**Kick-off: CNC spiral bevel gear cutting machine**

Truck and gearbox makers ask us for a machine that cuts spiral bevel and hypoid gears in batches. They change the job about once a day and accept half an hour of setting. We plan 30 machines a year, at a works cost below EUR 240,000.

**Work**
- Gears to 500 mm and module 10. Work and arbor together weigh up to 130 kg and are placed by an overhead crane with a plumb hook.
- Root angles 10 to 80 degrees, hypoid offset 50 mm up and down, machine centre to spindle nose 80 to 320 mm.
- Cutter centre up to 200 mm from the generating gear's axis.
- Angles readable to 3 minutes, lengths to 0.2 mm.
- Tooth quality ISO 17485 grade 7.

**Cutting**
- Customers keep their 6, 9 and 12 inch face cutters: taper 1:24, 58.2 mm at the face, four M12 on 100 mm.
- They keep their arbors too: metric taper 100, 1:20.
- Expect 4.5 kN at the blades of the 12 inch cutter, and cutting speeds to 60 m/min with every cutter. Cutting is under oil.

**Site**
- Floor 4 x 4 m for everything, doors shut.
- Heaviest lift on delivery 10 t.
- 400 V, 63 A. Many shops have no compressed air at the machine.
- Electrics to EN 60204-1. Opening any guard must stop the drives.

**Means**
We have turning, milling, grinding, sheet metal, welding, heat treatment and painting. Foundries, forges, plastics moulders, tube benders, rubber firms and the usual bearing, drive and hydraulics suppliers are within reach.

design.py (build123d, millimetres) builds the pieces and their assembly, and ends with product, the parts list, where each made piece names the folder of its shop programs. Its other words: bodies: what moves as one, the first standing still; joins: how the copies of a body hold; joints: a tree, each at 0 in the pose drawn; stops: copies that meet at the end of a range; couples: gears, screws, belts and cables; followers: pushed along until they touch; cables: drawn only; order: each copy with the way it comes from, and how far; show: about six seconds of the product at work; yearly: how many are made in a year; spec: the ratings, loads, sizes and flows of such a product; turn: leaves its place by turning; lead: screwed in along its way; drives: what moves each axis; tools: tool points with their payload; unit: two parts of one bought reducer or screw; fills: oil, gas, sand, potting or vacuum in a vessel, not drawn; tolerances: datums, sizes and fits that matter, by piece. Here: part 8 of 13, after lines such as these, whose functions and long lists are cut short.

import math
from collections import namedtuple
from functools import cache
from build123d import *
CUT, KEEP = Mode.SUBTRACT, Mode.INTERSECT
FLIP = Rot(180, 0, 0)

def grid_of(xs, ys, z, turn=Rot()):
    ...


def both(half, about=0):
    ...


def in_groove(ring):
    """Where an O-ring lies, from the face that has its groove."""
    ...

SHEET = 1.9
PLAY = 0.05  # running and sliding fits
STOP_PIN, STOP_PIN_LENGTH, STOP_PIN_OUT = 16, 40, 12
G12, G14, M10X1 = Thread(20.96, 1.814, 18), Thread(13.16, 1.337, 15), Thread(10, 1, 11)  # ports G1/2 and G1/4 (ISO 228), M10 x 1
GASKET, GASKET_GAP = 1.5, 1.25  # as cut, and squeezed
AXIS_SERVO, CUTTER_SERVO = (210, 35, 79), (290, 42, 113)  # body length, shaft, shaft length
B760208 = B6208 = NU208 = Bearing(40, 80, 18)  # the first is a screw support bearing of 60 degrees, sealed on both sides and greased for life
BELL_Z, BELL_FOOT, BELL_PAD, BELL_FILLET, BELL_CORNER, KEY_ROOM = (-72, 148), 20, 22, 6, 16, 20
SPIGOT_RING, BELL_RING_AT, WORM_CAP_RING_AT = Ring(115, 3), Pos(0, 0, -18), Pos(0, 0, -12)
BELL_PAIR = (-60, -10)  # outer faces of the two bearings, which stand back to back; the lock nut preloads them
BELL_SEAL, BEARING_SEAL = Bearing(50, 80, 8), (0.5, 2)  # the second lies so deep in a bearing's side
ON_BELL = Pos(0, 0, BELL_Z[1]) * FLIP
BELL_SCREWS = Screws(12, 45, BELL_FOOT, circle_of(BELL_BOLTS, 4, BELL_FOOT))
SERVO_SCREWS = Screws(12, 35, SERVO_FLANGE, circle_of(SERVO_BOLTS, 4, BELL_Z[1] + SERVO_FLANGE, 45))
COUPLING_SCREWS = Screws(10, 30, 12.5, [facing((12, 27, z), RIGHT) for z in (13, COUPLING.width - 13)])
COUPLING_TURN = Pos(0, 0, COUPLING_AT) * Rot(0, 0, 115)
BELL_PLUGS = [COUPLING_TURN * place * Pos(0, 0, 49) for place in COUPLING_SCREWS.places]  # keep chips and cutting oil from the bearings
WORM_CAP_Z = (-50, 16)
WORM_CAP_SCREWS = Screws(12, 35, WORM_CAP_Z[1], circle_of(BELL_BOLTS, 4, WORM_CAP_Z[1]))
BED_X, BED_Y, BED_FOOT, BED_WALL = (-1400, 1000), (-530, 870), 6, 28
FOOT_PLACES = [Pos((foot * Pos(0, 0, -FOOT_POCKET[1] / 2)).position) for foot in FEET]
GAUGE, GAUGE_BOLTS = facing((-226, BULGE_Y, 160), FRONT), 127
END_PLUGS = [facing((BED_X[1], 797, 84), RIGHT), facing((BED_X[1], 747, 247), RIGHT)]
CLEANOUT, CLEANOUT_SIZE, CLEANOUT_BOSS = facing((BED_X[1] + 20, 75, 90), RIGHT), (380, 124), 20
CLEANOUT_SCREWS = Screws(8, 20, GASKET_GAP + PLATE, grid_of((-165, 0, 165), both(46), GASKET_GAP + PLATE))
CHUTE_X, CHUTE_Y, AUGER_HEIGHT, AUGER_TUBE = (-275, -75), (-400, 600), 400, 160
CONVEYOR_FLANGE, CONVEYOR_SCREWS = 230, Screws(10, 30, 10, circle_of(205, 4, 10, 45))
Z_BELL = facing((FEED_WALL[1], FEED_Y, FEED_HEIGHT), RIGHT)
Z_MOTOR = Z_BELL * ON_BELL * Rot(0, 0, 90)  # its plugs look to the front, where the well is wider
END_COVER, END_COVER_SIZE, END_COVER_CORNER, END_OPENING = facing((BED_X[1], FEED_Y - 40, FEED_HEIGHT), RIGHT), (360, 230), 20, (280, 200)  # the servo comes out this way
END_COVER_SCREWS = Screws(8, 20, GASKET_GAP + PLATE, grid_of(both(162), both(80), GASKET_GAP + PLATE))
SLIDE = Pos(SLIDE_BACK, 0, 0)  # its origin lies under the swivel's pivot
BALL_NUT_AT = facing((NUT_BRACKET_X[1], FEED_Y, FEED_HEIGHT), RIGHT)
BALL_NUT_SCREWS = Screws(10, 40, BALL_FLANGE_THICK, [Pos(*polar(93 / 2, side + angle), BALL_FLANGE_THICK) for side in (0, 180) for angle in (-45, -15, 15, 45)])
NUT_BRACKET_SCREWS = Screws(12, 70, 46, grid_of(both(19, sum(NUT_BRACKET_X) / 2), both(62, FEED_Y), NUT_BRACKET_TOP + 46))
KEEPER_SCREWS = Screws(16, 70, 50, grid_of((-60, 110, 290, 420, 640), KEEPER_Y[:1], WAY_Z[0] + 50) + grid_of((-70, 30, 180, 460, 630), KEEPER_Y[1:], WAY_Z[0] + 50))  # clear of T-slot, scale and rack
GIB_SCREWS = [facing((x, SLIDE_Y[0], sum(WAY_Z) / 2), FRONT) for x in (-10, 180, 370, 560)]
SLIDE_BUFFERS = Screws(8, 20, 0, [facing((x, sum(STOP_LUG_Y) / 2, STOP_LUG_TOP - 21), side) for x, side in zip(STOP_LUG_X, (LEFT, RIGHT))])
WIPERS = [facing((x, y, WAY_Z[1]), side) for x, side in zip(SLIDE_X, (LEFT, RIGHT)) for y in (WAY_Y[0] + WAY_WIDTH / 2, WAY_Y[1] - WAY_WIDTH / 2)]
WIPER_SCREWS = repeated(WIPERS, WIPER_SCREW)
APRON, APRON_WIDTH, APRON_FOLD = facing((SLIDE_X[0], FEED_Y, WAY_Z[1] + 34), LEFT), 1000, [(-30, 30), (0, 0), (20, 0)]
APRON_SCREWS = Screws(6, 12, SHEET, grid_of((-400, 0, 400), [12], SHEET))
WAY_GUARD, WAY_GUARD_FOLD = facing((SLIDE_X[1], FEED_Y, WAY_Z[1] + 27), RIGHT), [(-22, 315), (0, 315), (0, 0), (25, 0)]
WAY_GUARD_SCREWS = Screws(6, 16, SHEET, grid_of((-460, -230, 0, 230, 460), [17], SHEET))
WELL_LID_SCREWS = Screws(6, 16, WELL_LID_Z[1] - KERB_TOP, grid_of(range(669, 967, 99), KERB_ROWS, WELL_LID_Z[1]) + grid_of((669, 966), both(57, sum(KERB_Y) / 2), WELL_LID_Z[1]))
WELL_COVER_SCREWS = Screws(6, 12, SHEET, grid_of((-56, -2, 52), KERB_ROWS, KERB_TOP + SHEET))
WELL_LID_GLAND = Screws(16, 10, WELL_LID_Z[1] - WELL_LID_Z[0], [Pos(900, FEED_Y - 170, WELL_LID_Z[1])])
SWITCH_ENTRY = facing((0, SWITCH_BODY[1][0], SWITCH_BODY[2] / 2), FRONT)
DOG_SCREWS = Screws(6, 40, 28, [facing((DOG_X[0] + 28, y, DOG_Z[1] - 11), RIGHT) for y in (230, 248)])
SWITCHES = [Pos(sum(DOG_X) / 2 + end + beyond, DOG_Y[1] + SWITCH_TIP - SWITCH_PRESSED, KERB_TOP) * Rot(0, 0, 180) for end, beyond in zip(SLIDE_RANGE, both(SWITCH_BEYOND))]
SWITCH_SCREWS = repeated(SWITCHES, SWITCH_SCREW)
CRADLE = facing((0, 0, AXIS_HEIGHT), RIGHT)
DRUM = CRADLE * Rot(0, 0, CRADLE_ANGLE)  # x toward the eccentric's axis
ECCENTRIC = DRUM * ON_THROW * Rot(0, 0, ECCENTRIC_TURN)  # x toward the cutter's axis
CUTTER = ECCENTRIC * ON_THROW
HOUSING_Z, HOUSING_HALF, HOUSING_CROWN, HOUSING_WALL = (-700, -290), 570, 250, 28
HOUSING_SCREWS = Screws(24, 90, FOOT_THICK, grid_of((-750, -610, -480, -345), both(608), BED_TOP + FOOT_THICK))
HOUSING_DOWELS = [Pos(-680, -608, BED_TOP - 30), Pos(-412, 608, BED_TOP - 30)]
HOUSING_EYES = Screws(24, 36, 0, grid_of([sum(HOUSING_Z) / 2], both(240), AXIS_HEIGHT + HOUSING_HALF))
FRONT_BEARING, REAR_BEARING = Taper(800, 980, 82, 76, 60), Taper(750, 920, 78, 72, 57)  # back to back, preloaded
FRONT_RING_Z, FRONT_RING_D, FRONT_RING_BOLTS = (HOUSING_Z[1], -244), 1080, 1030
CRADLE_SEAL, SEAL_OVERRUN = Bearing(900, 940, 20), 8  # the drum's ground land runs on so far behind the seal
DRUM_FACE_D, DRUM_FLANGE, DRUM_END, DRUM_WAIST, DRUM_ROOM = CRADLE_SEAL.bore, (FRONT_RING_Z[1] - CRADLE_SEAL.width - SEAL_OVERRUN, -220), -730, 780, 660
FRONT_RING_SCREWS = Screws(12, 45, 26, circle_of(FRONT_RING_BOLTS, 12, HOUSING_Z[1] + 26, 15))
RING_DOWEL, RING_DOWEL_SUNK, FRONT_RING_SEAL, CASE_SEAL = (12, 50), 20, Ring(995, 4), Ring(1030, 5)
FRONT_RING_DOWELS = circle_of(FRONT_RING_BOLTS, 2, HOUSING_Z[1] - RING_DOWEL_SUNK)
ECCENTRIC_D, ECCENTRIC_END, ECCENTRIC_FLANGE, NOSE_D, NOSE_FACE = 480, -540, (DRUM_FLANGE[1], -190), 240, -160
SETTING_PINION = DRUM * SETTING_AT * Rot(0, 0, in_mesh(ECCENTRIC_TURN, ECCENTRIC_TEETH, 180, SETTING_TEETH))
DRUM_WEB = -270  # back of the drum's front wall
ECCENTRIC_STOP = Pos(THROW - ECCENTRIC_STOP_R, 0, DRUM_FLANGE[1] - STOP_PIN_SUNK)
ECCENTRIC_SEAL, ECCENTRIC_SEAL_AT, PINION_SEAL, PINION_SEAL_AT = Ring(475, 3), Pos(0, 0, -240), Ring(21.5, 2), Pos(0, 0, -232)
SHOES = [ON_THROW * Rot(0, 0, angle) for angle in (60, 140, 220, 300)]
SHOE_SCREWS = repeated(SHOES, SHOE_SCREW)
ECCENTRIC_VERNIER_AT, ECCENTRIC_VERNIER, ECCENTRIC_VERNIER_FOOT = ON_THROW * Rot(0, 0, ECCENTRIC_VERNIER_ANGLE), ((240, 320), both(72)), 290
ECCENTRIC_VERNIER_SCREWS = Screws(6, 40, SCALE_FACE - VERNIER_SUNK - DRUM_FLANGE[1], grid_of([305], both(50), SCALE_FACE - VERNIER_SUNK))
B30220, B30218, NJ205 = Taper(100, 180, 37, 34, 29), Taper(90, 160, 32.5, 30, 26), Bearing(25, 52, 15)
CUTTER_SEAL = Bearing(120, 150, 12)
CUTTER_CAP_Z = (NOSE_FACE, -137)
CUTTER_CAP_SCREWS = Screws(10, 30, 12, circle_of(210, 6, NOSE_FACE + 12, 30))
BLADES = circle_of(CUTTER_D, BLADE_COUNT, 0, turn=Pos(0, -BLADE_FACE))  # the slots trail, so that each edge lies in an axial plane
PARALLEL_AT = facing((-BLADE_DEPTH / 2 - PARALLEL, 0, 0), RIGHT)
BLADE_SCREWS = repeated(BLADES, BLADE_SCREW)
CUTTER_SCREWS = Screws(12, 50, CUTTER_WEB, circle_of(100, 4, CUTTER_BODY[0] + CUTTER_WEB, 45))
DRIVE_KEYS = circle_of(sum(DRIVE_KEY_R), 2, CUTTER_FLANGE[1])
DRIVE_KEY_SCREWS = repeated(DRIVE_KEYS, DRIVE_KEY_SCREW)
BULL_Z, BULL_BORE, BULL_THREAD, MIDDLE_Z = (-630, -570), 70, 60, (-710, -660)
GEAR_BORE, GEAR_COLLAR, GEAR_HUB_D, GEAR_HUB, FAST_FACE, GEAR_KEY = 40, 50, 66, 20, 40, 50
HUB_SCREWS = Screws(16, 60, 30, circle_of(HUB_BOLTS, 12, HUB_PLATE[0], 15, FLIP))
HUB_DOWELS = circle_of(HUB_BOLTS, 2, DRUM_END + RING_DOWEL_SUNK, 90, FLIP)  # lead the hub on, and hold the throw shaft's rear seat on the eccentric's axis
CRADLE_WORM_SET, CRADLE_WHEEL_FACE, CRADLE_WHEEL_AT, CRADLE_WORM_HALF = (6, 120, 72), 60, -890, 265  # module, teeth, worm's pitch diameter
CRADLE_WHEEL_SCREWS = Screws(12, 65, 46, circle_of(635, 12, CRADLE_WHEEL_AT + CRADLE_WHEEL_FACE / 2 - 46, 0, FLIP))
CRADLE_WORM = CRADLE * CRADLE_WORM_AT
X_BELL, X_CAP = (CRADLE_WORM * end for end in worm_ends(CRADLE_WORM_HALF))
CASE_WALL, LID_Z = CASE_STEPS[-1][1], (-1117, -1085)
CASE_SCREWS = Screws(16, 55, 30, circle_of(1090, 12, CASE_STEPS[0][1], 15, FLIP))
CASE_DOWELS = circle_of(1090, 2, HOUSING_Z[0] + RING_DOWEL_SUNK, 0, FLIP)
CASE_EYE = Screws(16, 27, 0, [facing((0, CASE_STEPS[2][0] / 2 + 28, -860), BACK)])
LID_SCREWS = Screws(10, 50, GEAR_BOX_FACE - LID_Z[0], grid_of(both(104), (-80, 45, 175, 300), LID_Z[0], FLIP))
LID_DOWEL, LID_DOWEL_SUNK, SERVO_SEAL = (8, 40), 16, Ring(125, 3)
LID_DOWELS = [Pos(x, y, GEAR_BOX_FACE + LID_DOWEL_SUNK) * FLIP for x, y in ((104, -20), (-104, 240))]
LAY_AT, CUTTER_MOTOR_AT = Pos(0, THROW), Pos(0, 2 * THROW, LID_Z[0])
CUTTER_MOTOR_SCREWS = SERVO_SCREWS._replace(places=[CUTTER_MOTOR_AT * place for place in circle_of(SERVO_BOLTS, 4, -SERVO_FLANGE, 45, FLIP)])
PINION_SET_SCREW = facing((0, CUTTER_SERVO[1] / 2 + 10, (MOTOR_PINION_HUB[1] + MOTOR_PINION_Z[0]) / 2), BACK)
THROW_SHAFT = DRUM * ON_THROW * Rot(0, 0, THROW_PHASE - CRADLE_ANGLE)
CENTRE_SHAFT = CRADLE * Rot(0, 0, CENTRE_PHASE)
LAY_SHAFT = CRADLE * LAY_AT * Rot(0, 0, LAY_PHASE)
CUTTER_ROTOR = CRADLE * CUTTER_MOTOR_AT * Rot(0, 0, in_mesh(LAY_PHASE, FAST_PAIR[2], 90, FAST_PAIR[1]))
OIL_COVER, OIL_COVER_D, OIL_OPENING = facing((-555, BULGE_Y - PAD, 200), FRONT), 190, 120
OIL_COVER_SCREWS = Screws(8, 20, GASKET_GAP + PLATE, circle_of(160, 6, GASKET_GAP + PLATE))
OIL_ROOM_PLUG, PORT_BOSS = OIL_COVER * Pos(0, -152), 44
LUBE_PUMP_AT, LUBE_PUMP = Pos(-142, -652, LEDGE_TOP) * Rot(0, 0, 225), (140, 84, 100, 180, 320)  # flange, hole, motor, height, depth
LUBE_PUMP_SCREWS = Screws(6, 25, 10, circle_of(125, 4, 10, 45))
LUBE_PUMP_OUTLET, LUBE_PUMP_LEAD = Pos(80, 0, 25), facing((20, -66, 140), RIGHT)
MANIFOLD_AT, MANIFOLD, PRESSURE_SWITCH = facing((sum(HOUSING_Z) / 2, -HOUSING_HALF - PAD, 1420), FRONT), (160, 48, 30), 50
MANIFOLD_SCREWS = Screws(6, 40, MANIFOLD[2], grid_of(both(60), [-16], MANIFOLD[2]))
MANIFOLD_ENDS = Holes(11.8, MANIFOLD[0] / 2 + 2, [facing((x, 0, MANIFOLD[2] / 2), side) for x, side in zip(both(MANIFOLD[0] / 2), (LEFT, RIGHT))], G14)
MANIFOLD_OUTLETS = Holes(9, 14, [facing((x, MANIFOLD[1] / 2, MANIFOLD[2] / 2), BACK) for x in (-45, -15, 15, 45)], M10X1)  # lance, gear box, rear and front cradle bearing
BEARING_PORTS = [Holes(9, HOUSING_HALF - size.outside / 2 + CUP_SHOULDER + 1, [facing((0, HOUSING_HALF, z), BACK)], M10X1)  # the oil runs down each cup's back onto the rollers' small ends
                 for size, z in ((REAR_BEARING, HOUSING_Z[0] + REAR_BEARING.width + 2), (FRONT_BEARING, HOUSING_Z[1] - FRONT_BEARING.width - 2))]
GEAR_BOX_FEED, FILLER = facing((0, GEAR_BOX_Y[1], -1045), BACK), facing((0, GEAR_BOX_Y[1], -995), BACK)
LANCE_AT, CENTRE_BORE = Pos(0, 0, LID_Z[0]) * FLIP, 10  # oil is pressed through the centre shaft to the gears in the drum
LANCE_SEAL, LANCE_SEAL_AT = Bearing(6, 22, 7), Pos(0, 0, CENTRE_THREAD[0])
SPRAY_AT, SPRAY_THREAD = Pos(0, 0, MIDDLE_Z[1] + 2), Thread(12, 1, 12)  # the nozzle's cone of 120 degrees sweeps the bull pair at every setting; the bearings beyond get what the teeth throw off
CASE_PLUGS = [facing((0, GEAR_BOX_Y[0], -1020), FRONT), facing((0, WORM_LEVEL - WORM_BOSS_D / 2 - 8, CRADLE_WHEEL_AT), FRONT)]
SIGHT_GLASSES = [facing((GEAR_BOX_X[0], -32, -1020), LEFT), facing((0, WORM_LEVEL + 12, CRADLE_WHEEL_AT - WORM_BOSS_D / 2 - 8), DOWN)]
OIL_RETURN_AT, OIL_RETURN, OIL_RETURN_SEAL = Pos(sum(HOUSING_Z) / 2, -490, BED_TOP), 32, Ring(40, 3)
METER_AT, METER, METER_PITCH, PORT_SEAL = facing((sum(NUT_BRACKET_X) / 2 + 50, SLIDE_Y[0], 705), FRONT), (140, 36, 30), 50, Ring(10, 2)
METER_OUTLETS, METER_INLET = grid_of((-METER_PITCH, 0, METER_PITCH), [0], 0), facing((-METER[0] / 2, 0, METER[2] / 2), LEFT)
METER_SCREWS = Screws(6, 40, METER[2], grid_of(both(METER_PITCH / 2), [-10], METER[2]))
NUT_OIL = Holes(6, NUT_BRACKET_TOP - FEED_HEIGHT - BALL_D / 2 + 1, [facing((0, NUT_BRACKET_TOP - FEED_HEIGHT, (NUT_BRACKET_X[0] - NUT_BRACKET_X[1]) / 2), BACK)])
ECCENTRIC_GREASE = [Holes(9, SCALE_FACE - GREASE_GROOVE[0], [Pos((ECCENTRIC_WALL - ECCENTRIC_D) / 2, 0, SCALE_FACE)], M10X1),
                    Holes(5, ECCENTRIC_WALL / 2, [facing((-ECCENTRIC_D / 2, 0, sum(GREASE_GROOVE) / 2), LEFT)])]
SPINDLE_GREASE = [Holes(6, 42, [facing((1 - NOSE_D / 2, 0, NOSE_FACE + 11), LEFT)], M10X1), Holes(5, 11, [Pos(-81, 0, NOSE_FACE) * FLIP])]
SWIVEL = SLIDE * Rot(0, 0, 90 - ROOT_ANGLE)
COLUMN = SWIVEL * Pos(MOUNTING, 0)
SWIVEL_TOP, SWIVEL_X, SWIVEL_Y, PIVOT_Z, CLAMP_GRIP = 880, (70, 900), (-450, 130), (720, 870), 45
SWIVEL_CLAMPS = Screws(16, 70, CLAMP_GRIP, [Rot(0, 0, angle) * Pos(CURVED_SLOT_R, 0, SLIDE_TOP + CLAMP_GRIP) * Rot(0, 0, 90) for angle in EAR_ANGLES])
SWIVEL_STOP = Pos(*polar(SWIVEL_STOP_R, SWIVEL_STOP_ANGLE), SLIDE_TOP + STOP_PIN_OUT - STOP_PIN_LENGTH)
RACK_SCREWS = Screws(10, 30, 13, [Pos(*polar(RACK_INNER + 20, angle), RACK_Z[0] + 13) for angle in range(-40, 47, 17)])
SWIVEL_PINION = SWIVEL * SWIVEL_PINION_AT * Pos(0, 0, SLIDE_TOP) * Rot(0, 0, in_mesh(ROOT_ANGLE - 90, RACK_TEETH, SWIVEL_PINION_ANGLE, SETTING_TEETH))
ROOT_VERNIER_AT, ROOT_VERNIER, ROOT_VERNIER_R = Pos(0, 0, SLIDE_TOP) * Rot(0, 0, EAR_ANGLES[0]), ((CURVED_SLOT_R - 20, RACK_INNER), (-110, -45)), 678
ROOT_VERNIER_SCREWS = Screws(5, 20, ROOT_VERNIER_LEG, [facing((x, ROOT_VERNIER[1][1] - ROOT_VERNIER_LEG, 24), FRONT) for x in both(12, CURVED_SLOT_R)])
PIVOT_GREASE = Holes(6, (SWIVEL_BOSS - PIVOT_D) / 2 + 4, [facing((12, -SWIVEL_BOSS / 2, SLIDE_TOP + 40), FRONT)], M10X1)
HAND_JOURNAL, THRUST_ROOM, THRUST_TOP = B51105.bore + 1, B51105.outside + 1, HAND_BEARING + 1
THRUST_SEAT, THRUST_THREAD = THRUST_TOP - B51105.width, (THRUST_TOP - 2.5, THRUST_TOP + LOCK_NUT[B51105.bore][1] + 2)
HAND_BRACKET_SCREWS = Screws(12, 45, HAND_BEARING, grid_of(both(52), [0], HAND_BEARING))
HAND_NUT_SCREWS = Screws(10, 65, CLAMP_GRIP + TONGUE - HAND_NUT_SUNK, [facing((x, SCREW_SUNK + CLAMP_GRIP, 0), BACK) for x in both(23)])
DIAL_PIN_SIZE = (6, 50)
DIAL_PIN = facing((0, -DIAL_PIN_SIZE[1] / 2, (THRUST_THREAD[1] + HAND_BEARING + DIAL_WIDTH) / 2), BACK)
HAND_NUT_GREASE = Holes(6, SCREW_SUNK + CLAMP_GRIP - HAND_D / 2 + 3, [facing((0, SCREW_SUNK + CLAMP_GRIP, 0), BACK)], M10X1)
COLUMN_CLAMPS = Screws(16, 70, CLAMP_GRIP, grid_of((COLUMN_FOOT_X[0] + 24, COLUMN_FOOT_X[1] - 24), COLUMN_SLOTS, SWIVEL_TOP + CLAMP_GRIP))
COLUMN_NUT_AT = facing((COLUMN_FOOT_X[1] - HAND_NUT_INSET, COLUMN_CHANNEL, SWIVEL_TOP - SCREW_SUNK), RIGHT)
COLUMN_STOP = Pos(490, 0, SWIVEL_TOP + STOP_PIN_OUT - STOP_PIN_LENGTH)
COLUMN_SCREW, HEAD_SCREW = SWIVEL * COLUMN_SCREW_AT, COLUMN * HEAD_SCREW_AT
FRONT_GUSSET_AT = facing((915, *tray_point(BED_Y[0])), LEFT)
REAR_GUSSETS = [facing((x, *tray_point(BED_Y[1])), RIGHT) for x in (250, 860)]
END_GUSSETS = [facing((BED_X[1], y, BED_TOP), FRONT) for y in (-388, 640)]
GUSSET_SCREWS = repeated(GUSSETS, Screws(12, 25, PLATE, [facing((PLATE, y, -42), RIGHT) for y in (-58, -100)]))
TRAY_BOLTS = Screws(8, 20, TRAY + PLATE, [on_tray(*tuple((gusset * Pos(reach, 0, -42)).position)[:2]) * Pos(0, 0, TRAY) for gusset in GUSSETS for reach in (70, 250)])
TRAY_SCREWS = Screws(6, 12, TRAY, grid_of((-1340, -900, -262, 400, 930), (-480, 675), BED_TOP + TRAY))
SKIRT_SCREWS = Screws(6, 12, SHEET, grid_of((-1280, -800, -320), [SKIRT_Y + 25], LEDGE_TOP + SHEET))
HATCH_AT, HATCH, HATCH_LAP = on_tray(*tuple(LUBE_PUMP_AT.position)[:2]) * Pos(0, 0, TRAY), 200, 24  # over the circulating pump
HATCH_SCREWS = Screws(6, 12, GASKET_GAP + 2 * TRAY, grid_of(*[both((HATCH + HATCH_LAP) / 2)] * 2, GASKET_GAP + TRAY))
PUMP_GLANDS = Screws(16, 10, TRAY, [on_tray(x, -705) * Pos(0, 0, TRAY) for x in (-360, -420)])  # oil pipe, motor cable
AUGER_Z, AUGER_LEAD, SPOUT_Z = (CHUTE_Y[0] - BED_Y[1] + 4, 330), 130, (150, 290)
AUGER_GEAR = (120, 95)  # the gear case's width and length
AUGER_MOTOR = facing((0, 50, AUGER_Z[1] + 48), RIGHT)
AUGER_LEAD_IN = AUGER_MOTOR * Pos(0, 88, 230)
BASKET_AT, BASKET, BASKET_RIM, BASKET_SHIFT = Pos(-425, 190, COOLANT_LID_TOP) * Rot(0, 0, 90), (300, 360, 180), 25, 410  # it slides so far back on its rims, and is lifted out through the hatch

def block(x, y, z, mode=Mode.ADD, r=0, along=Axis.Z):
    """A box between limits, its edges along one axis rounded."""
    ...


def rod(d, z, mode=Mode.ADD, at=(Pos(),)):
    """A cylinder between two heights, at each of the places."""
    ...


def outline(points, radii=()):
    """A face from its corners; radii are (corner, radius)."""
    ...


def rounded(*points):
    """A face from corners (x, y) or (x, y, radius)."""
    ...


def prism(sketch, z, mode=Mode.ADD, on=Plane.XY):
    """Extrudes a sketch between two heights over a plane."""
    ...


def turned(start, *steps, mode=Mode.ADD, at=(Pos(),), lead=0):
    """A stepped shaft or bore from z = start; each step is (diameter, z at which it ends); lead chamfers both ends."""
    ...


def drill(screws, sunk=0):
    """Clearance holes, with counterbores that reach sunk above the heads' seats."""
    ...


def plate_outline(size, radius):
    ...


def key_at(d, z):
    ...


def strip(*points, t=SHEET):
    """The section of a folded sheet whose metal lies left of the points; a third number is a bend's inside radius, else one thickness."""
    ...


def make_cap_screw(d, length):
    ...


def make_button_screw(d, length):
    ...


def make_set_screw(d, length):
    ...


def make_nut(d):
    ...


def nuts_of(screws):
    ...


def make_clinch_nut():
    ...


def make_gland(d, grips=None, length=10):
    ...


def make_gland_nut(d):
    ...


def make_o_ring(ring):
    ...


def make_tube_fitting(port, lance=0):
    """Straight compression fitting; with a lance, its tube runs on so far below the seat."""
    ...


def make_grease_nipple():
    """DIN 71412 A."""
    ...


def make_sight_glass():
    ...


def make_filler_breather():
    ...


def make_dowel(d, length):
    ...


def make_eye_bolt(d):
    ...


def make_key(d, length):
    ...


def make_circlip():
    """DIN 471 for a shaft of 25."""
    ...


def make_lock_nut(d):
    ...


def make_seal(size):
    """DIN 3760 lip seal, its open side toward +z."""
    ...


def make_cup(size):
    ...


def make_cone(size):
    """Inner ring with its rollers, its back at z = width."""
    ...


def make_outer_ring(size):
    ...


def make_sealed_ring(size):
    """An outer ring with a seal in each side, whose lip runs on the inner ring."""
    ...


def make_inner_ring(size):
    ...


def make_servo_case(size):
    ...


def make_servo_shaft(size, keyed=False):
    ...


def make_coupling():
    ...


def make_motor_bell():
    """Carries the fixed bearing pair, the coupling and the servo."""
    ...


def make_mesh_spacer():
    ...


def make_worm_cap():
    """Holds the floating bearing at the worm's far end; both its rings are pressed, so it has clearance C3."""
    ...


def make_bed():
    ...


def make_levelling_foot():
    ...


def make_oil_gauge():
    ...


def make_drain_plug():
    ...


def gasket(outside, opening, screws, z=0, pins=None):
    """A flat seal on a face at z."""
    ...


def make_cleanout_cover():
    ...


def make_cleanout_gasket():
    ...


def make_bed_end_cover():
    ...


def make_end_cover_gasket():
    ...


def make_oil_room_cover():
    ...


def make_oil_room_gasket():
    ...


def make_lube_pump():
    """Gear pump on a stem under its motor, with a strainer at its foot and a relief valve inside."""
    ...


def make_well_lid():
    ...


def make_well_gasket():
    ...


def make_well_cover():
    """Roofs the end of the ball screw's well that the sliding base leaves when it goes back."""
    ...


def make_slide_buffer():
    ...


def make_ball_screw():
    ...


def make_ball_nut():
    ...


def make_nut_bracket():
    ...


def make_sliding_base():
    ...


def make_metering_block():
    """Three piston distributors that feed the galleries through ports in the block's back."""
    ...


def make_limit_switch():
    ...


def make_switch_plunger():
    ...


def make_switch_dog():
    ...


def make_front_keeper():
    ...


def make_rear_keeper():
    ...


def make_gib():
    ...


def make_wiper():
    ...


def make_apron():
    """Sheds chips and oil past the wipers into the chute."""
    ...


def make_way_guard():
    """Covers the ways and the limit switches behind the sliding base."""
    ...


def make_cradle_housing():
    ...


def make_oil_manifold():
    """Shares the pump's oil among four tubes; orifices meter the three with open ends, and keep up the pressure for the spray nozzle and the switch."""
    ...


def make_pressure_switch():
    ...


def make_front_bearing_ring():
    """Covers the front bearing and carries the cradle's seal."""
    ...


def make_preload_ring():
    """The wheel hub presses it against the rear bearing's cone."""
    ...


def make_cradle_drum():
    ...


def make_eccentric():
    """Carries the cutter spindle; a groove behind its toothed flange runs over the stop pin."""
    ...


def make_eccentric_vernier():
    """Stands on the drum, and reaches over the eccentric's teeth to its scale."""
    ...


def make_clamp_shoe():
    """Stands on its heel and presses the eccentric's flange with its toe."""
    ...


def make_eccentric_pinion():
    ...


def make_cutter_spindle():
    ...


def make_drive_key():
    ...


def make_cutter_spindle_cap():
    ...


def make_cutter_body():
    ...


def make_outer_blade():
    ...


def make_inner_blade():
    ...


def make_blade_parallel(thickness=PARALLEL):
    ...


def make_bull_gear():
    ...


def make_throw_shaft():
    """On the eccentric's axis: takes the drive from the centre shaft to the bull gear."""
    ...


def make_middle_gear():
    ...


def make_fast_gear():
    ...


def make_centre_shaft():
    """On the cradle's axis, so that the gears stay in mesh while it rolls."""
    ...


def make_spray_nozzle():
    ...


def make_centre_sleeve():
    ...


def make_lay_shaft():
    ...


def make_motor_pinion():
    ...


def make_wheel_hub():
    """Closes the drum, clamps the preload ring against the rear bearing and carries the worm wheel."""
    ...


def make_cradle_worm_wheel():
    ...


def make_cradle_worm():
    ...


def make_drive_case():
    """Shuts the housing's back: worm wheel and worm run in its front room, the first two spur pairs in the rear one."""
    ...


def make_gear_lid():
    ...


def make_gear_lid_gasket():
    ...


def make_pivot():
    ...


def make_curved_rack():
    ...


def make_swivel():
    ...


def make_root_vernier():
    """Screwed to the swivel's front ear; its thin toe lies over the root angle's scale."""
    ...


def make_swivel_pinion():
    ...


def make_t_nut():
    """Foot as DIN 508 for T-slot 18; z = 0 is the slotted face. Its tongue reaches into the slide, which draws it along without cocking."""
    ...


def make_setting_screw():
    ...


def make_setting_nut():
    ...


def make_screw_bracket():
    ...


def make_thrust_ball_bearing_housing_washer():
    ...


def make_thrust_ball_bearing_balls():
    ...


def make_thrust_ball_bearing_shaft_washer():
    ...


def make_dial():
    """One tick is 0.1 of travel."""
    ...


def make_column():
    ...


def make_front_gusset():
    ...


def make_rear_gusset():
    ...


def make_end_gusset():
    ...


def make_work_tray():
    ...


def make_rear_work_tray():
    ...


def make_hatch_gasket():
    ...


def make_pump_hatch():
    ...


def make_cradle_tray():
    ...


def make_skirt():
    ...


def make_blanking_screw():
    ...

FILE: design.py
def make_conveyor_tube():
    start, end = AUGER_Z
    with BuildPart() as tube:
        turned(start, (AUGER_TUBE, GASKET_GAP), (CONVEYOR_FLANGE, CONVEYOR_SCREWS.grip), (AUGER_TUBE, end))
        block(both(AUGER_GEAR[0] / 2), (-60, 110), (end, end + AUGER_GEAR[1]), r=14)  # worm gear motor
        turned(60, (90, 85), (140, 290), at=[AUGER_MOTOR], lead=5)
        prism(Pos(0, -8) * plate_outline((80, 56), 6), (-100, -20), on=Plane(AUGER_LEAD_IN))  # terminal box
        rod(24, (-20, 0), at=[AUGER_LEAD_IN])
        turned(start + 4, (AUGER_TUBE - 8, end - 6), (25 + PLAY, end + 80), mode=CUT)
        block(both(68), (0, AUGER_TUBE), (start + 4, CHUTE_Y[1] - BED_Y[1]), CUT)
        block(both(55), (-AUGER_TUBE, 0), SPOUT_Z, CUT)
        drill(CONVEYOR_SCREWS)
    return tube.part


def make_conveyor_gasket():
    return gasket(*[Face(Wire.make_circle(d / 2)) for d in (CONVEYOR_FLANGE, AUGER_TUBE + 2)], CONVEYOR_SCREWS)


def make_chip_screw():
    """A spiral of flat bar without a core, on its driving disc."""
    inner, outer, disc = AUGER_TUBE / 2 - 48, AUGER_TUBE / 2 - 8, AUGER_Z[1] - 40
    turns = (disc - AUGER_Z[0]) // AUGER_LEAD
    path = Wire([Pos(0, 0, k * AUGER_LEAD) * Edge.make_helix(AUGER_LEAD, AUGER_LEAD, inner) for k in range(turns)])
    spiral = Solid.sweep(Plane.XZ * outline([(inner, 0), (outer, 0), (outer, 8), (inner, 8)]), path, is_frenet=True)
    with BuildPart() as screw:
        turned(disc, (2 * outer + 4, AUGER_Z[1] - 10), (25, AUGER_Z[1] + 75))
        add(Pos(0, 0, disc + 12 - turns * AUGER_LEAD) * spiral, clean=False)
    return screw.part


def make_chip_basket():
    width, length, depth = BASKET
    with BuildPart() as basket:
        prism(strip((-length / 2 - BASKET_RIM, 0), (-length / 2, 0), (-length / 2, -depth), (length / 2, -depth), (length / 2, 0), (length / 2 + BASKET_RIM, 0)), both(width / 2), on=Plane.YZ)
        with Locations(*grid_of((-90, 0, 90), range(-150, 151, 25), -depth)):
            Box(75, 2, 4 * SHEET, mode=CUT)
    return basket.part


@cache
def make_basket_end():
    half, floor = BASKET[1] / 2 - SHEET, SHEET - BASKET[2]
    with BuildPart() as end:
        prism(rounded((-half, floor, SHEET), (half, floor, SHEET), (half, 0), (-half, 0)), both(SHEET / 2), on=Plane.YZ)
        prism(Pos(0, -35) * plate_outline((110, 30), 12), both(SHEET), CUT, Plane.YZ)  # grip
    return end.part


# ================================================================ assembly
if __name__ == "__main__":
    assembly = Compound(children=[
        # ---- bed and Z axis
        Pos() * make_bed(),  # Bed-1
        *[at * make_levelling_foot() for at in FOOT_PLACES],  # Levelling foot
        GAUGE * make_oil_gauge(),  # Oil gauge-1
        *[at * make_drain_plug() for at in (*END_PLUGS, OIL_ROOM_PLUG)],  # Drain plug
        OIL_COVER * make_oil_room_gasket(),  # Oil room gasket-1
        OIL_COVER * make_oil_room_cover(),  # Oil room cover-1
        *[OIL_COVER * at * make_cap_screw(8, 20) for at in OIL_COVER_SCREWS.places],  # Cover screw
        LUBE_PUMP_AT * make_lube_pump(),  # Circulating pump-1
        *[LUBE_PUMP_AT * at * make_cap_screw(6, 25) for at in LUBE_PUMP_SCREWS.places],  # Pump screw
        LUBE_PUMP_AT * LUBE_PUMP_OUTLET * make_tube_fitting(G14),  # Tube fitting 8-1
        OIL_RETURN_AT * in_groove(OIL_RETURN_SEAL) * make_o_ring(OIL_RETURN_SEAL),  # Return O-ring-1
        *[at * make_slide_buffer() for at in SLIDE_BUFFERS.places],  # Slide buffer
        Z_BELL * make_motor_bell(),  # Motor bell-1
        Z_BELL * BELL_RING_AT * make_o_ring(SPIGOT_RING),  # Spigot O-ring-1
        Z_BELL * Pos(0, 0, BELL_PAIR[0] + B760208.width) * FLIP * make_sealed_ring(B760208),  # Bearing 760208 outer ring-1
        Z_BELL * Pos(0, 0, BELL_PAIR[0] + B760208.width) * FLIP * make_inner_ring(B760208),  # Bearing 760208 inner ring-1
        Z_BELL * Pos(0, 0, BELL_Z[0] + 1 + BELL_SEAL.width) * FLIP * make_seal(BELL_SEAL),  # Drive end seal-1
        Z_BELL * make_ball_screw(),  # Ball screw-1
        SLIDE * BALL_NUT_AT * make_ball_nut(),  # Ball nut-1
        Z_BELL * Pos(0, 0, BELL_PAIR[1] - B760208.width) * make_sealed_ring(B760208),  # Bearing 760208 outer ring-2
        Z_BELL * Pos(0, 0, BELL_PAIR[1] - B760208.width) * make_inner_ring(B760208),  # Bearing 760208 inner ring-2
        Z_BELL * Pos(0, 0, BELL_PAIR[1]) * make_lock_nut(40),  # Lock nut M40-1
        Z_BELL * COUPLING_TURN * make_coupling(),  # Coupling-1
        *[Z_BELL * COUPLING_TURN * at * make_cap_screw(10, 30) for at in COUPLING_SCREWS.places],  # Cap screw M10x30
        *[Z_BELL * at * make_cap_screw(12, 45) for at in BELL_SCREWS.places],  # Cap screw M12x45
        Z_MOTOR * make_servo_case(AXIS_SERVO),  # Axis servo case-1
        Z_BELL * ON_BELL * make_servo_shaft(AXIS_SERVO),  # Axis servo shaft-1
        *[Z_BELL * at * make_cap_screw(12, 35) for at in SERVO_SCREWS.places],  # Cap screw M12x35
        *[Z_BELL * at * make_blanking_screw() for at in BELL_PLUGS],  # Blanking screw
        SLIDE * BALL_NUT_AT * make_nut_bracket(),  # Nut bracket-1
        *[SLIDE * BALL_NUT_AT * at * make_cap_screw(10, 40) for at in BALL_NUT_SCREWS.places],  # Cap screw M10x40
        SLIDE * BALL_NUT_AT * NUT_OIL.places[0] * in_groove(PORT_SEAL) * make_o_ring(PORT_SEAL),  # Port O-ring-1
        Pos() * make_well_gasket(),  # Well gasket-1
        Pos() * make_well_lid(),  # Well lid-1

        *[at * make_gland(16) for at in WELL_LID_GLAND.places],  # Gland M16
        *[at * make_gland_nut(16) for at in nuts_of(WELL_LID_GLAND)],  # Gland nut M16
        *[at * make_button_screw(6, 16) for at in WELL_LID_SCREWS.places],  # Guard screw
        Pos() * make_well_cover(),  # Well cover-1
        *[at * make_button_screw(6, 12) for at in WELL_COVER_SCREWS.places],  # Sheet screw M6
        END_COVER * make_end_cover_gasket(),  # End cover gasket-1
        END_COVER * make_bed_end_cover(),  # Bed end cover-1
        *[END_COVER * at * make_cap_screw(8, 20) for at in END_COVER_SCREWS.places],  # Cover screw
        CLEANOUT * make_cleanout_gasket(),  # Cleanout gasket-1
        CLEANOUT * make_cleanout_cover(),  # Cleanout cover-1
        *[CLEANOUT * at * make_cap_screw(8, 20) for at in CLEANOUT_SCREWS.places],  # Cover screw
        *[at * make_limit_switch() for at in SWITCHES],  # Limit switch
        SWITCHES[0] * make_switch_plunger(),  # Switch plunger-1
        SWITCHES[1] * make_switch_plunger(),  # Switch plunger-2
        *[at * SWITCH_ENTRY * make_gland(20, 8, 8) for at in SWITCHES],  # Switch gland
        *[at * make_cap_screw(4, 40) for at in SWITCH_SCREWS.places],  # Switch screw
        # ---- trays
        Pos() * make_skirt(),  # Skirt-1
        *[at * make_button_screw(6, 12) for at in SKIRT_SCREWS.places],  # Sheet screw M6
        FRONT_GUSSET_AT * make_front_gusset(),  # Front gusset-1
        *[at * make_rear_gusset() for at in REAR_GUSSETS],  # Rear gusset
        *[at * make_end_gusset() for at in END_GUSSETS],  # End gusset
        *[at * make_cap_screw(12, 25) for at in GUSSET_SCREWS.places],  # Gusset screw
        Pos() * make_work_tray(),  # Work tray-1
        Pos() * make_rear_work_tray(),  # Rear work tray-1
        *[HATCH_AT * at * make_clinch_nut() for at in nuts_of(HATCH_SCREWS)],  # Clinch nut
        HATCH_AT * make_hatch_gasket(),  # Hatch gasket-1
        HATCH_AT * make_pump_hatch(),  # Pump hatch-1
        *[HATCH_AT * at * make_button_screw(6, 12) for at in HATCH_SCREWS.places],  # Sheet screw M6
        Pos() * make_cradle_tray(),  # Cradle tray-1
        *[at * make_gland(16) for at in PUMP_GLANDS.places],  # Gland M16
        *[at * make_gland_nut(16) for at in nuts_of(PUMP_GLANDS)],  # Gland nut M16
        *[at * make_button_screw(6, 12) for at in TRAY_SCREWS.places],  # Sheet screw M6
        *[at * make_button_screw(8, 20) for at in TRAY_BOLTS.places],  # Tray bolt
        *[at * make_nut(8) for at in nuts_of(TRAY_BOLTS)],  # Nut M8
        # ---- cradle
        CRADLE * make_cradle_housing(),  # Cradle housing-1
        *[at * make_cap_screw(24, 90) for at in HOUSING_SCREWS.places],  # Housing screw
        *[at * make_dowel(16, 80) for at in HOUSING_DOWELS],  # Housing dowel
        *[at * make_eye_bolt(24) for at in HOUSING_EYES.places],  # Housing eye bolt
        MANIFOLD_AT * make_oil_manifold(),  # Oil manifold-1
        *[MANIFOLD_AT * at * make_cap_screw(6, 40) for at in MANIFOLD_SCREWS.places],  # Block screw
        MANIFOLD_AT * MANIFOLD_ENDS.places[0] * make_pressure_switch(),  # Oil pressure switch-1
        MANIFOLD_AT * MANIFOLD_ENDS.places[1] * make_tube_fitting(G14),  # Tube fitting 8-2
        *[MANIFOLD_AT * at * make_tube_fitting(M10X1) for at in MANIFOLD_OUTLETS.places],  # Tube fitting 6
        *[CRADLE * port.places[0] * make_tube_fitting(M10X1) for port in BEARING_PORTS],  # Tube fitting 6
        CRADLE * Pos(0, 0, HOUSING_Z[1] - FRONT_BEARING.width) * make_cup(FRONT_BEARING),  # Bearing 318-800 cup-1
        CRADLE * Pos(0, 0, HOUSING_Z[1] - FRONT_BEARING.width) * make_cone(FRONT_BEARING),  # Bearing 318-800 cone-1
        CRADLE * make_front_bearing_ring(),  # Front bearing ring-1
        *[CRADLE * at * make_cap_screw(12, 45) for at in FRONT_RING_SCREWS.places],  # Cap screw M12x45
        CRADLE * Pos(0, 0, FRONT_RING_Z[0]) * FLIP * in_groove(FRONT_RING_SEAL) * make_o_ring(FRONT_RING_SEAL),  # Front O-ring-1
        *[CRADLE * at * make_dowel(*RING_DOWEL) for at in FRONT_RING_DOWELS],  # Flange dowel
        CRADLE * Pos(0, 0, FRONT_RING_Z[1]) * FLIP * make_seal(CRADLE_SEAL),  # Cradle seal-1
        DRUM * make_cradle_drum(),  # Cradle drum-1
        CRADLE * Pos(0, 0, HOUSING_Z[0] + REAR_BEARING.width) * FLIP * make_cup(REAR_BEARING),  # Bearing 318-750 cup-1
        CRADLE * Pos(0, 0, HOUSING_Z[0] + REAR_BEARING.width) * FLIP * make_cone(REAR_BEARING),  # Bearing 318-750 cone-1
        DRUM * Pos(0, 0, DRUM_END) * make_preload_ring(),  # Preload ring-1
        *[DRUM * at * make_dowel(*RING_DOWEL) for at in HUB_DOWELS],  # Flange dowel
        DRUM * ECCENTRIC_STOP * make_dowel(STOP_PIN, STOP_PIN_LENGTH),  # Stop pin-1
        # ---- eccentric and cutter spindle
        ECCENTRIC * make_eccentric(),  # Eccentric-1
        ECCENTRIC * ECCENTRIC_SEAL_AT * make_o_ring(ECCENTRIC_SEAL),  # Eccentric O-ring-1
        ECCENTRIC * ECCENTRIC_GREASE[0].places[0] * make_grease_nipple(),  # Grease nipple-1
        CUTTER * Pos(0, 0, NOSE_FACE - B30220.width) * make_cup(B30220),  # Bearing 30220 cup-1
        CUTTER * Pos(0, 0, ECCENTRIC_END + B30218.width) * FLIP * make_cup(B30218),  # Bearing 30218 cup-1
        CUTTER * Pos(0, 0, NOSE_FACE - B30220.width) * make_cone(B30220),  # Bearing 30220 cone-1
        CUTTER * make_cutter_spindle_cap(),  # Cutter spindle cap-1
        *[CUTTER * at * make_cap_screw(10, 30) for at in CUTTER_CAP_SCREWS.places],  # Cap screw M10x30
        CUTTER * SPINDLE_GREASE[0].places[0] * make_grease_nipple(),  # Grease nipple-2
        CUTTER * Pos(0, 0, CUTTER_CAP_Z[1]) * FLIP * make_seal(CUTTER_SEAL),  # Cutter spindle seal-1
        CUTTER * make_cutter_spindle(),  # Cutter spindle-1
        CUTTER * Pos(0, 0, ECCENTRIC_END + B30218.width) * FLIP * make_cone(B30218),  # Bearing 30218 cone-1
        CUTTER * Pos(0, 0, ECCENTRIC_END) * FLIP * make_lock_nut(90),  # Lock nut M90-1
        CUTTER * key_at(BULL_BORE, sum(BULL_Z) / 2) * make_key(70, 50),  # Key 20 x 50-1
        CUTTER * make_bull_gear(),  # Bull gear-1
        CUTTER * Pos(0, 0, BULL_Z[0]) * FLIP * make_lock_nut(60),  # Lock nut M60-1
        ECCENTRIC * Pos(0, 0, ECCENTRIC_END) * make_outer_ring(NJ205),  # Bearing NJ205 outer ring-1
        ECCENTRIC * Pos(0, 0, ECCENTRIC_END) * make_inner_ring(NJ205),  # Bearing NJ205 inner ring-1
        THROW_SHAFT * make_throw_shaft(),  # Throw shaft-1
        THROW_SHAFT * key_at(GEAR_BORE, (DRUM_END + MIDDLE_Z[1]) / 2) * make_key(40, 50),  # Key 12 x 50-1
        THROW_SHAFT * Pos(0, 0, DRUM_END) * make_middle_gear(),  # Middle gear-1
        SETTING_PINION * make_eccentric_pinion(),  # Eccentric pinion-1
        SETTING_PINION * PINION_SEAL_AT * make_o_ring(PINION_SEAL),  # Pinion O-ring-1
        SETTING_PINION * Pos(0, 0, DRUM_WEB - PLAY) * FLIP * make_circlip(),  # Circlip 25-1
        *[DRUM * at * make_clamp_shoe() for at in SHOES],  # Clamp shoe
        *[DRUM * at * make_cap_screw(16, 80) for at in SHOE_SCREWS.places],  # Shoe screw
        DRUM * ECCENTRIC_VERNIER_AT * make_eccentric_vernier(),  # Eccentric vernier-1
        *[DRUM * ECCENTRIC_VERNIER_AT * at * make_cap_screw(6, 40) for at in ECCENTRIC_VERNIER_SCREWS.places],  # Block screw
        # ---- cradle drive and cutter drive
        DRUM * make_wheel_hub(),  # Wheel hub-1
        THROW_SHAFT * Pos(0, 0, DRUM_END - B6208.width) * make_outer_ring(B6208),  # Bearing 6208 outer ring-1
        THROW_SHAFT * Pos(0, 0, DRUM_END - B6208.width) * make_inner_ring(B6208),  # Bearing 6208 inner ring-1
        CRADLE * Pos(0, 0, DRUM_END - B6208.width) * make_outer_ring(B6208),  # Bearing 6208 outer ring-2
        CRADLE * Pos(0, 0, DRUM_END - B6208.width) * make_inner_ring(B6208),  # Bearing 6208 inner ring-2
        CENTRE_SHAFT * make_centre_shaft(),  # Centre shaft-1
        CENTRE_SHAFT * LANCE_SEAL_AT * make_seal(LANCE_SEAL),  # Lance seal-1
        CENTRE_SHAFT * SPRAY_AT * make_spray_nozzle(),  # Spray nozzle-1
        CENTRE_SHAFT * make_centre_sleeve(),  # Centre sleeve-1
        *[DRUM * at * make_cap_screw(16, 60) for at in HUB_SCREWS.places],  # Hub screw
        DRUM * Pos(0, 0, CRADLE_WHEEL_AT) * make_cradle_worm_wheel(),  # Cradle worm wheel-1
        *[DRUM * at * make_cap_screw(12, 65) for at in CRADLE_WHEEL_SCREWS.places],  # Cradle wheel screw
        CRADLE * make_drive_case(),  # Drive case-1
        *[CRADLE * at * make_cap_screw(16, 55) for at in CASE_SCREWS.places],  # Case screw
        CRADLE * Pos(0, 0, HOUSING_Z[0]) * in_groove(CASE_SEAL) * make_o_ring(CASE_SEAL),  # Case O-ring-1
        *[CRADLE * at * make_dowel(*RING_DOWEL) for at in CASE_DOWELS],  # Flange dowel
        *[CRADLE * at * make_eye_bolt(16) for at in CASE_EYE.places],  # Eye bolt M16
        *[CRADLE * at * make_drain_plug() for at in CASE_PLUGS],  # Drain plug
        *[CRADLE * at * make_sight_glass() for at in SIGHT_GLASSES],  # Sight glass
        CRADLE * FILLER * make_filler_breather(),  # Filler breather-1
        CRADLE * GEAR_BOX_FEED * make_tube_fitting(M10X1),  # Tube fitting 6-7
        CRADLE * Pos(0, 0, CASE_WALL) * make_outer_ring(B6208),  # Bearing 6208 outer ring-3
        CRADLE * Pos(0, 0, CASE_WALL) * make_inner_ring(B6208),  # Bearing 6208 inner ring-3
        LAY_SHAFT * Pos(0, 0, CASE_WALL) * make_outer_ring(B6208),  # Bearing 6208 outer ring-4
        LAY_SHAFT * Pos(0, 0, CASE_WALL) * make_inner_ring(B6208),  # Bearing 6208 inner ring-4
        CENTRE_SHAFT * key_at(GEAR_BORE, CASE_WALL - (GEAR_HUB + FAST_FACE) / 2) * make_key(40, 50),  # Key 12 x 50-2
        CENTRE_SHAFT * Pos(0, 0, CASE_WALL) * FLIP * make_fast_gear(),  # Fast gear-1
        CENTRE_SHAFT * Pos(0, 0, CASE_WALL - GEAR_HUB - FAST_FACE) * FLIP * make_lock_nut(40),  # Lock nut M40-2
        LAY_SHAFT * make_lay_shaft(),  # Lay shaft-1
        LAY_SHAFT * key_at(GEAR_BORE, LID_Z[1] + (GEAR_HUB + FAST_FACE) / 2) * make_key(40, 50),  # Key 12 x 50-3
        LAY_SHAFT * Pos(0, 0, LID_Z[1]) * make_fast_gear(),  # Fast gear-2
        *[CRADLE * at * make_dowel(*LID_DOWEL) for at in LID_DOWELS],  # Lid dowel
        CRADLE * make_gear_lid_gasket(),  # Gear lid gasket-1
        CRADLE * make_gear_lid(),  # Gear lid-1
        CRADLE * LANCE_AT * make_tube_fitting(M10X1, 110),  # Oil lance-1
        LAY_SHAFT * Pos(0, 0, LID_Z[1] - B6208.width) * make_outer_ring(B6208),  # Bearing 6208 outer ring-5
        LAY_SHAFT * Pos(0, 0, LID_Z[1] - B6208.width) * make_inner_ring(B6208),  # Bearing 6208 inner ring-5
        *[CRADLE * at * make_cap_screw(10, 50) for at in LID_SCREWS.places],  # Cap screw M10x50
        CRADLE * CUTTER_MOTOR_AT * FLIP * in_groove(SERVO_SEAL) * make_o_ring(SERVO_SEAL),  # Servo O-ring-1
        CRADLE * CUTTER_MOTOR_AT * Rot(0, 0, 90) * make_servo_case(CUTTER_SERVO),  # Cutter servo case-1
        CUTTER_ROTOR * make_servo_shaft(CUTTER_SERVO, True),  # Cutter servo shaft-1
        CUTTER_ROTOR * make_motor_pinion(),  # Motor pinion-1
        CUTTER_ROTOR * PINION_SET_SCREW * make_set_screw(8, 10),  # Pinion set screw-1
        *[CRADLE * at * make_cap_screw(12, 35) for at in CUTTER_MOTOR_SCREWS.places],  # Cap screw M12x35
        CRADLE_WORM * make_cradle_worm(),  # Cradle worm-1
        X_BELL * make_mesh_spacer(),  # Mesh spacer-1
        X_BELL * make_motor_bell(),  # Motor bell-2
        X_BELL * BELL_RING_AT * make_o_ring(SPIGOT_RING),  # Spigot O-ring-2
        X_BELL * Pos(0, 0, BELL_PAIR[0] + B760208.width) * FLIP * make_sealed_ring(B760208),  # Bearing 760208 outer ring-3
        X_BELL * Pos(0, 0, BELL_PAIR[0] + B760208.width) * FLIP * make_inner_ring(B760208),  # Bearing 760208 inner ring-3
        X_BELL * Pos(0, 0, BELL_Z[0] + 1 + BELL_SEAL.width) * FLIP * make_seal(BELL_SEAL),  # Drive end seal-2
        *[X_BELL * at * make_cap_screw(12, 45) for at in BELL_SCREWS.places],  # Cap screw M12x45
        X_BELL * Pos(0, 0, BELL_PAIR[1] - B760208.width) * make_sealed_ring(B760208),  # Bearing 760208 outer ring-4
        X_BELL * Pos(0, 0, BELL_PAIR[1] - B760208.width) * make_inner_ring(B760208),  # Bearing 760208 inner ring-4
        X_BELL * Pos(0, 0, BELL_PAIR[1]) * make_lock_nut(40),  # Lock nut M40-3
        X_BELL * COUPLING_TURN * make_coupling(),  # Coupling-2
        *[X_BELL * COUPLING_TURN * at * make_cap_screw(10, 30) for at in COUPLING_SCREWS.places],  # Cap screw M10x30
        X_CAP * make_worm_cap(),  # Worm cap-1
        X_CAP * WORM_CAP_RING_AT * make_o_ring(SPIGOT_RING),  # Spigot O-ring-3
        X_CAP * Pos(0, 0, WORM_CAP_Z[0]) * make_outer_ring(NU208),  # Bearing NU208 outer ring-1
        X_CAP * Pos(0, 0, WORM_CAP_Z[0]) * make_inner_ring(NU208),  # Bearing NU208 inner ring-1
        *[X_CAP * at * make_cap_screw(12, 35) for at in WORM_CAP_SCREWS.places],  # Cap screw M12x35
        X_BELL * ON_BELL * Rot(0, 0, -90) * make_servo_case(AXIS_SERVO),  # Axis servo case-2
        X_BELL * ON_BELL * make_servo_shaft(AXIS_SERVO),  # Axis servo shaft-2
        *[X_BELL * at * make_cap_screw(12, 35) for at in SERVO_SCREWS.places],  # Cap screw M12x35
        *[X_BELL * at * make_blanking_screw() for at in BELL_PLUGS],  # Blanking screw
        # ---- face cutter
        *[CUTTER * at * make_drive_key() for at in DRIVE_KEYS],  # Drive key
        *[CUTTER * at * make_cap_screw(6, 16) for at in DRIVE_KEY_SCREWS.places],  # Cap screw M6x16
        CUTTER * make_cutter_body(),  # Cutter body-1
        *[CUTTER * at * PARALLEL_AT * make_blade_parallel() for at in BLADES],  # Blade parallel
        *[CUTTER * at * make_outer_blade() for at in BLADES[::2]],  # Outer blade
        *[CUTTER * at * make_inner_blade() for at in BLADES[1::2]],  # Inner blade
        *[CUTTER * at * make_cap_screw(10, 40) for at in BLADE_SCREWS.places],  # Cap screw M10x40
        *[CUTTER * at * make_cap_screw(12, 50) for at in CUTTER_SCREWS.places],  # Cutter screw
        # ---- sliding base
        SLIDE * make_sliding_base(),  # Sliding base-1
        *[SLIDE * at * make_wiper() for at in WIPERS],  # Wiper
        *[SLIDE * at * make_cap_screw(6, 16) for at in WIPER_SCREWS.places],  # Cap screw M6x16
        SLIDE * APRON * make_apron(),  # Apron-1
        *[SLIDE * APRON * at * make_button_screw(6, 12) for at in APRON_SCREWS.places],  # Sheet screw M6
        SLIDE * make_switch_dog(),  # Switch dog-1
        *[SLIDE * at * make_cap_screw(6, 40) for at in DOG_SCREWS.places],  # Block screw
        SLIDE * WAY_GUARD * make_way_guard(),  # Way guard-1
        *[SLIDE * WAY_GUARD * at * make_button_screw(6, 16) for at in WAY_GUARD_SCREWS.places],  # Guard screw
        SLIDE * METER_AT * make_metering_block(),  # Metering block-1
        *[SLIDE * METER_AT * at * FLIP * in_groove(PORT_SEAL) * make_o_ring(PORT_SEAL) for at in METER_OUTLETS],  # Port O-ring
        *[SLIDE * METER_AT * at * make_cap_screw(6, 40) for at in METER_SCREWS.places],  # Block screw
        SLIDE * METER_AT * METER_INLET * make_tube_fitting(M10X1),  # Tube fitting 6-8
        *[SLIDE * at * make_cap_screw(12, 70) for at in NUT_BRACKET_SCREWS.places],  # Nut bracket screw
        SLIDE * make_gib(),  # Gib-1
        *[SLIDE * at * Pos(0, 0, 12) * make_set_screw(10, 60) for at in GIB_SCREWS],  # Gib screw
        *[SLIDE * at * make_nut(10) for at in GIB_SCREWS],  # Gib nut
        SLIDE * make_front_keeper(),  # Front keeper-1
        SLIDE * make_rear_keeper(),  # Rear keeper-1
        *[SLIDE * at * make_cap_screw(16, 70) for at in KEEPER_SCREWS.places],  # Keeper screw
        # ---- swivel and column
        SLIDE * make_pivot(),  # Pivot-1
        SLIDE * SWIVEL_STOP * make_dowel(STOP_PIN, STOP_PIN_LENGTH),  # Stop pin-2
        SLIDE * make_curved_rack(),  # Curved rack-1
        *[SLIDE * at * make_cap_screw(10, 30) for at in RACK_SCREWS.places],  # Cap screw M10x30
        SWIVEL * make_swivel(),  # Swivel-1
        SWIVEL * ROOT_VERNIER_AT * make_root_vernier(),  # Root vernier-1
        *[SWIVEL * ROOT_VERNIER_AT * at * make_button_screw(5, 20) for at in ROOT_VERNIER_SCREWS.places],  # Button screw M5x20
        SWIVEL * PIVOT_GREASE.places[0] * make_grease_nipple(),  # Grease nipple-3
        SWIVEL_PINION * make_swivel_pinion(),  # Swivel pinion-1
        SWIVEL_PINION * Pos(0, 0, CLAMP_GRIP + PLAY) * make_circlip(),  # Circlip 25-2
        *[SWIVEL * at * Pos(0, 0, -CLAMP_GRIP) * make_t_nut() for at in SWIVEL_CLAMPS.places],  # T-nut
        *[SWIVEL * at * make_cap_screw(16, 70) for at in SWIVEL_CLAMPS.places],  # Clamp screw
        SWIVEL * COLUMN_STOP * make_dowel(STOP_PIN, STOP_PIN_LENGTH),  # Stop pin-3
        *[COLUMN * at * Pos(0, 0, -CLAMP_GRIP) * make_t_nut() for at in COLUMN_CLAMPS.places],  # T-nut
        COLUMN * make_column(),  # Column-1
        COLUMN * COLUMN_NUT_AT * HAND_NUT_GREASE.places[0] * make_grease_nipple(),  # Grease nipple-4
        COLUMN * COLUMN_NUT_AT * make_setting_nut(),  # Setting nut-1
        *[COLUMN * COLUMN_NUT_AT * at * make_cap_screw(10, 65) for at in HAND_NUT_SCREWS.places],  # Setting nut screw
        *[COLUMN * at * make_cap_screw(16, 70) for at in COLUMN_CLAMPS.places],  # Clamp screw
        COLUMN_SCREW * make_setting_screw(),  # Setting screw-1
        COLUMN_SCREW * make_screw_bracket(),  # Screw bracket-1
        *[COLUMN_SCREW * at * make_cap_screw(12, 45) for at in HAND_BRACKET_SCREWS.places],  # Cap screw M12x45
        COLUMN_SCREW * Pos(0, 0, THRUST_SEAT) * make_thrust_ball_bearing_housing_washer(),  # Bearing 51105 housing washer-1
        COLUMN_SCREW * Pos(0, 0, THRUST_SEAT) * make_thrust_ball_bearing_balls(),  # Bearing 51105 balls-1
        COLUMN_SCREW * Pos(0, 0, THRUST_SEAT) * make_thrust_ball_bearing_shaft_washer(),  # Bearing 51105 shaft washer-1
        COLUMN_SCREW * Pos(0, 0, THRUST_TOP) * make_lock_nut(25),  # Lock nut M25-1

        COLUMN_SCREW * make_dial(),  # Dial-1
        COLUMN_SCREW * DIAL_PIN * make_dowel(*DIAL_PIN_SIZE),  # Dial pin-1
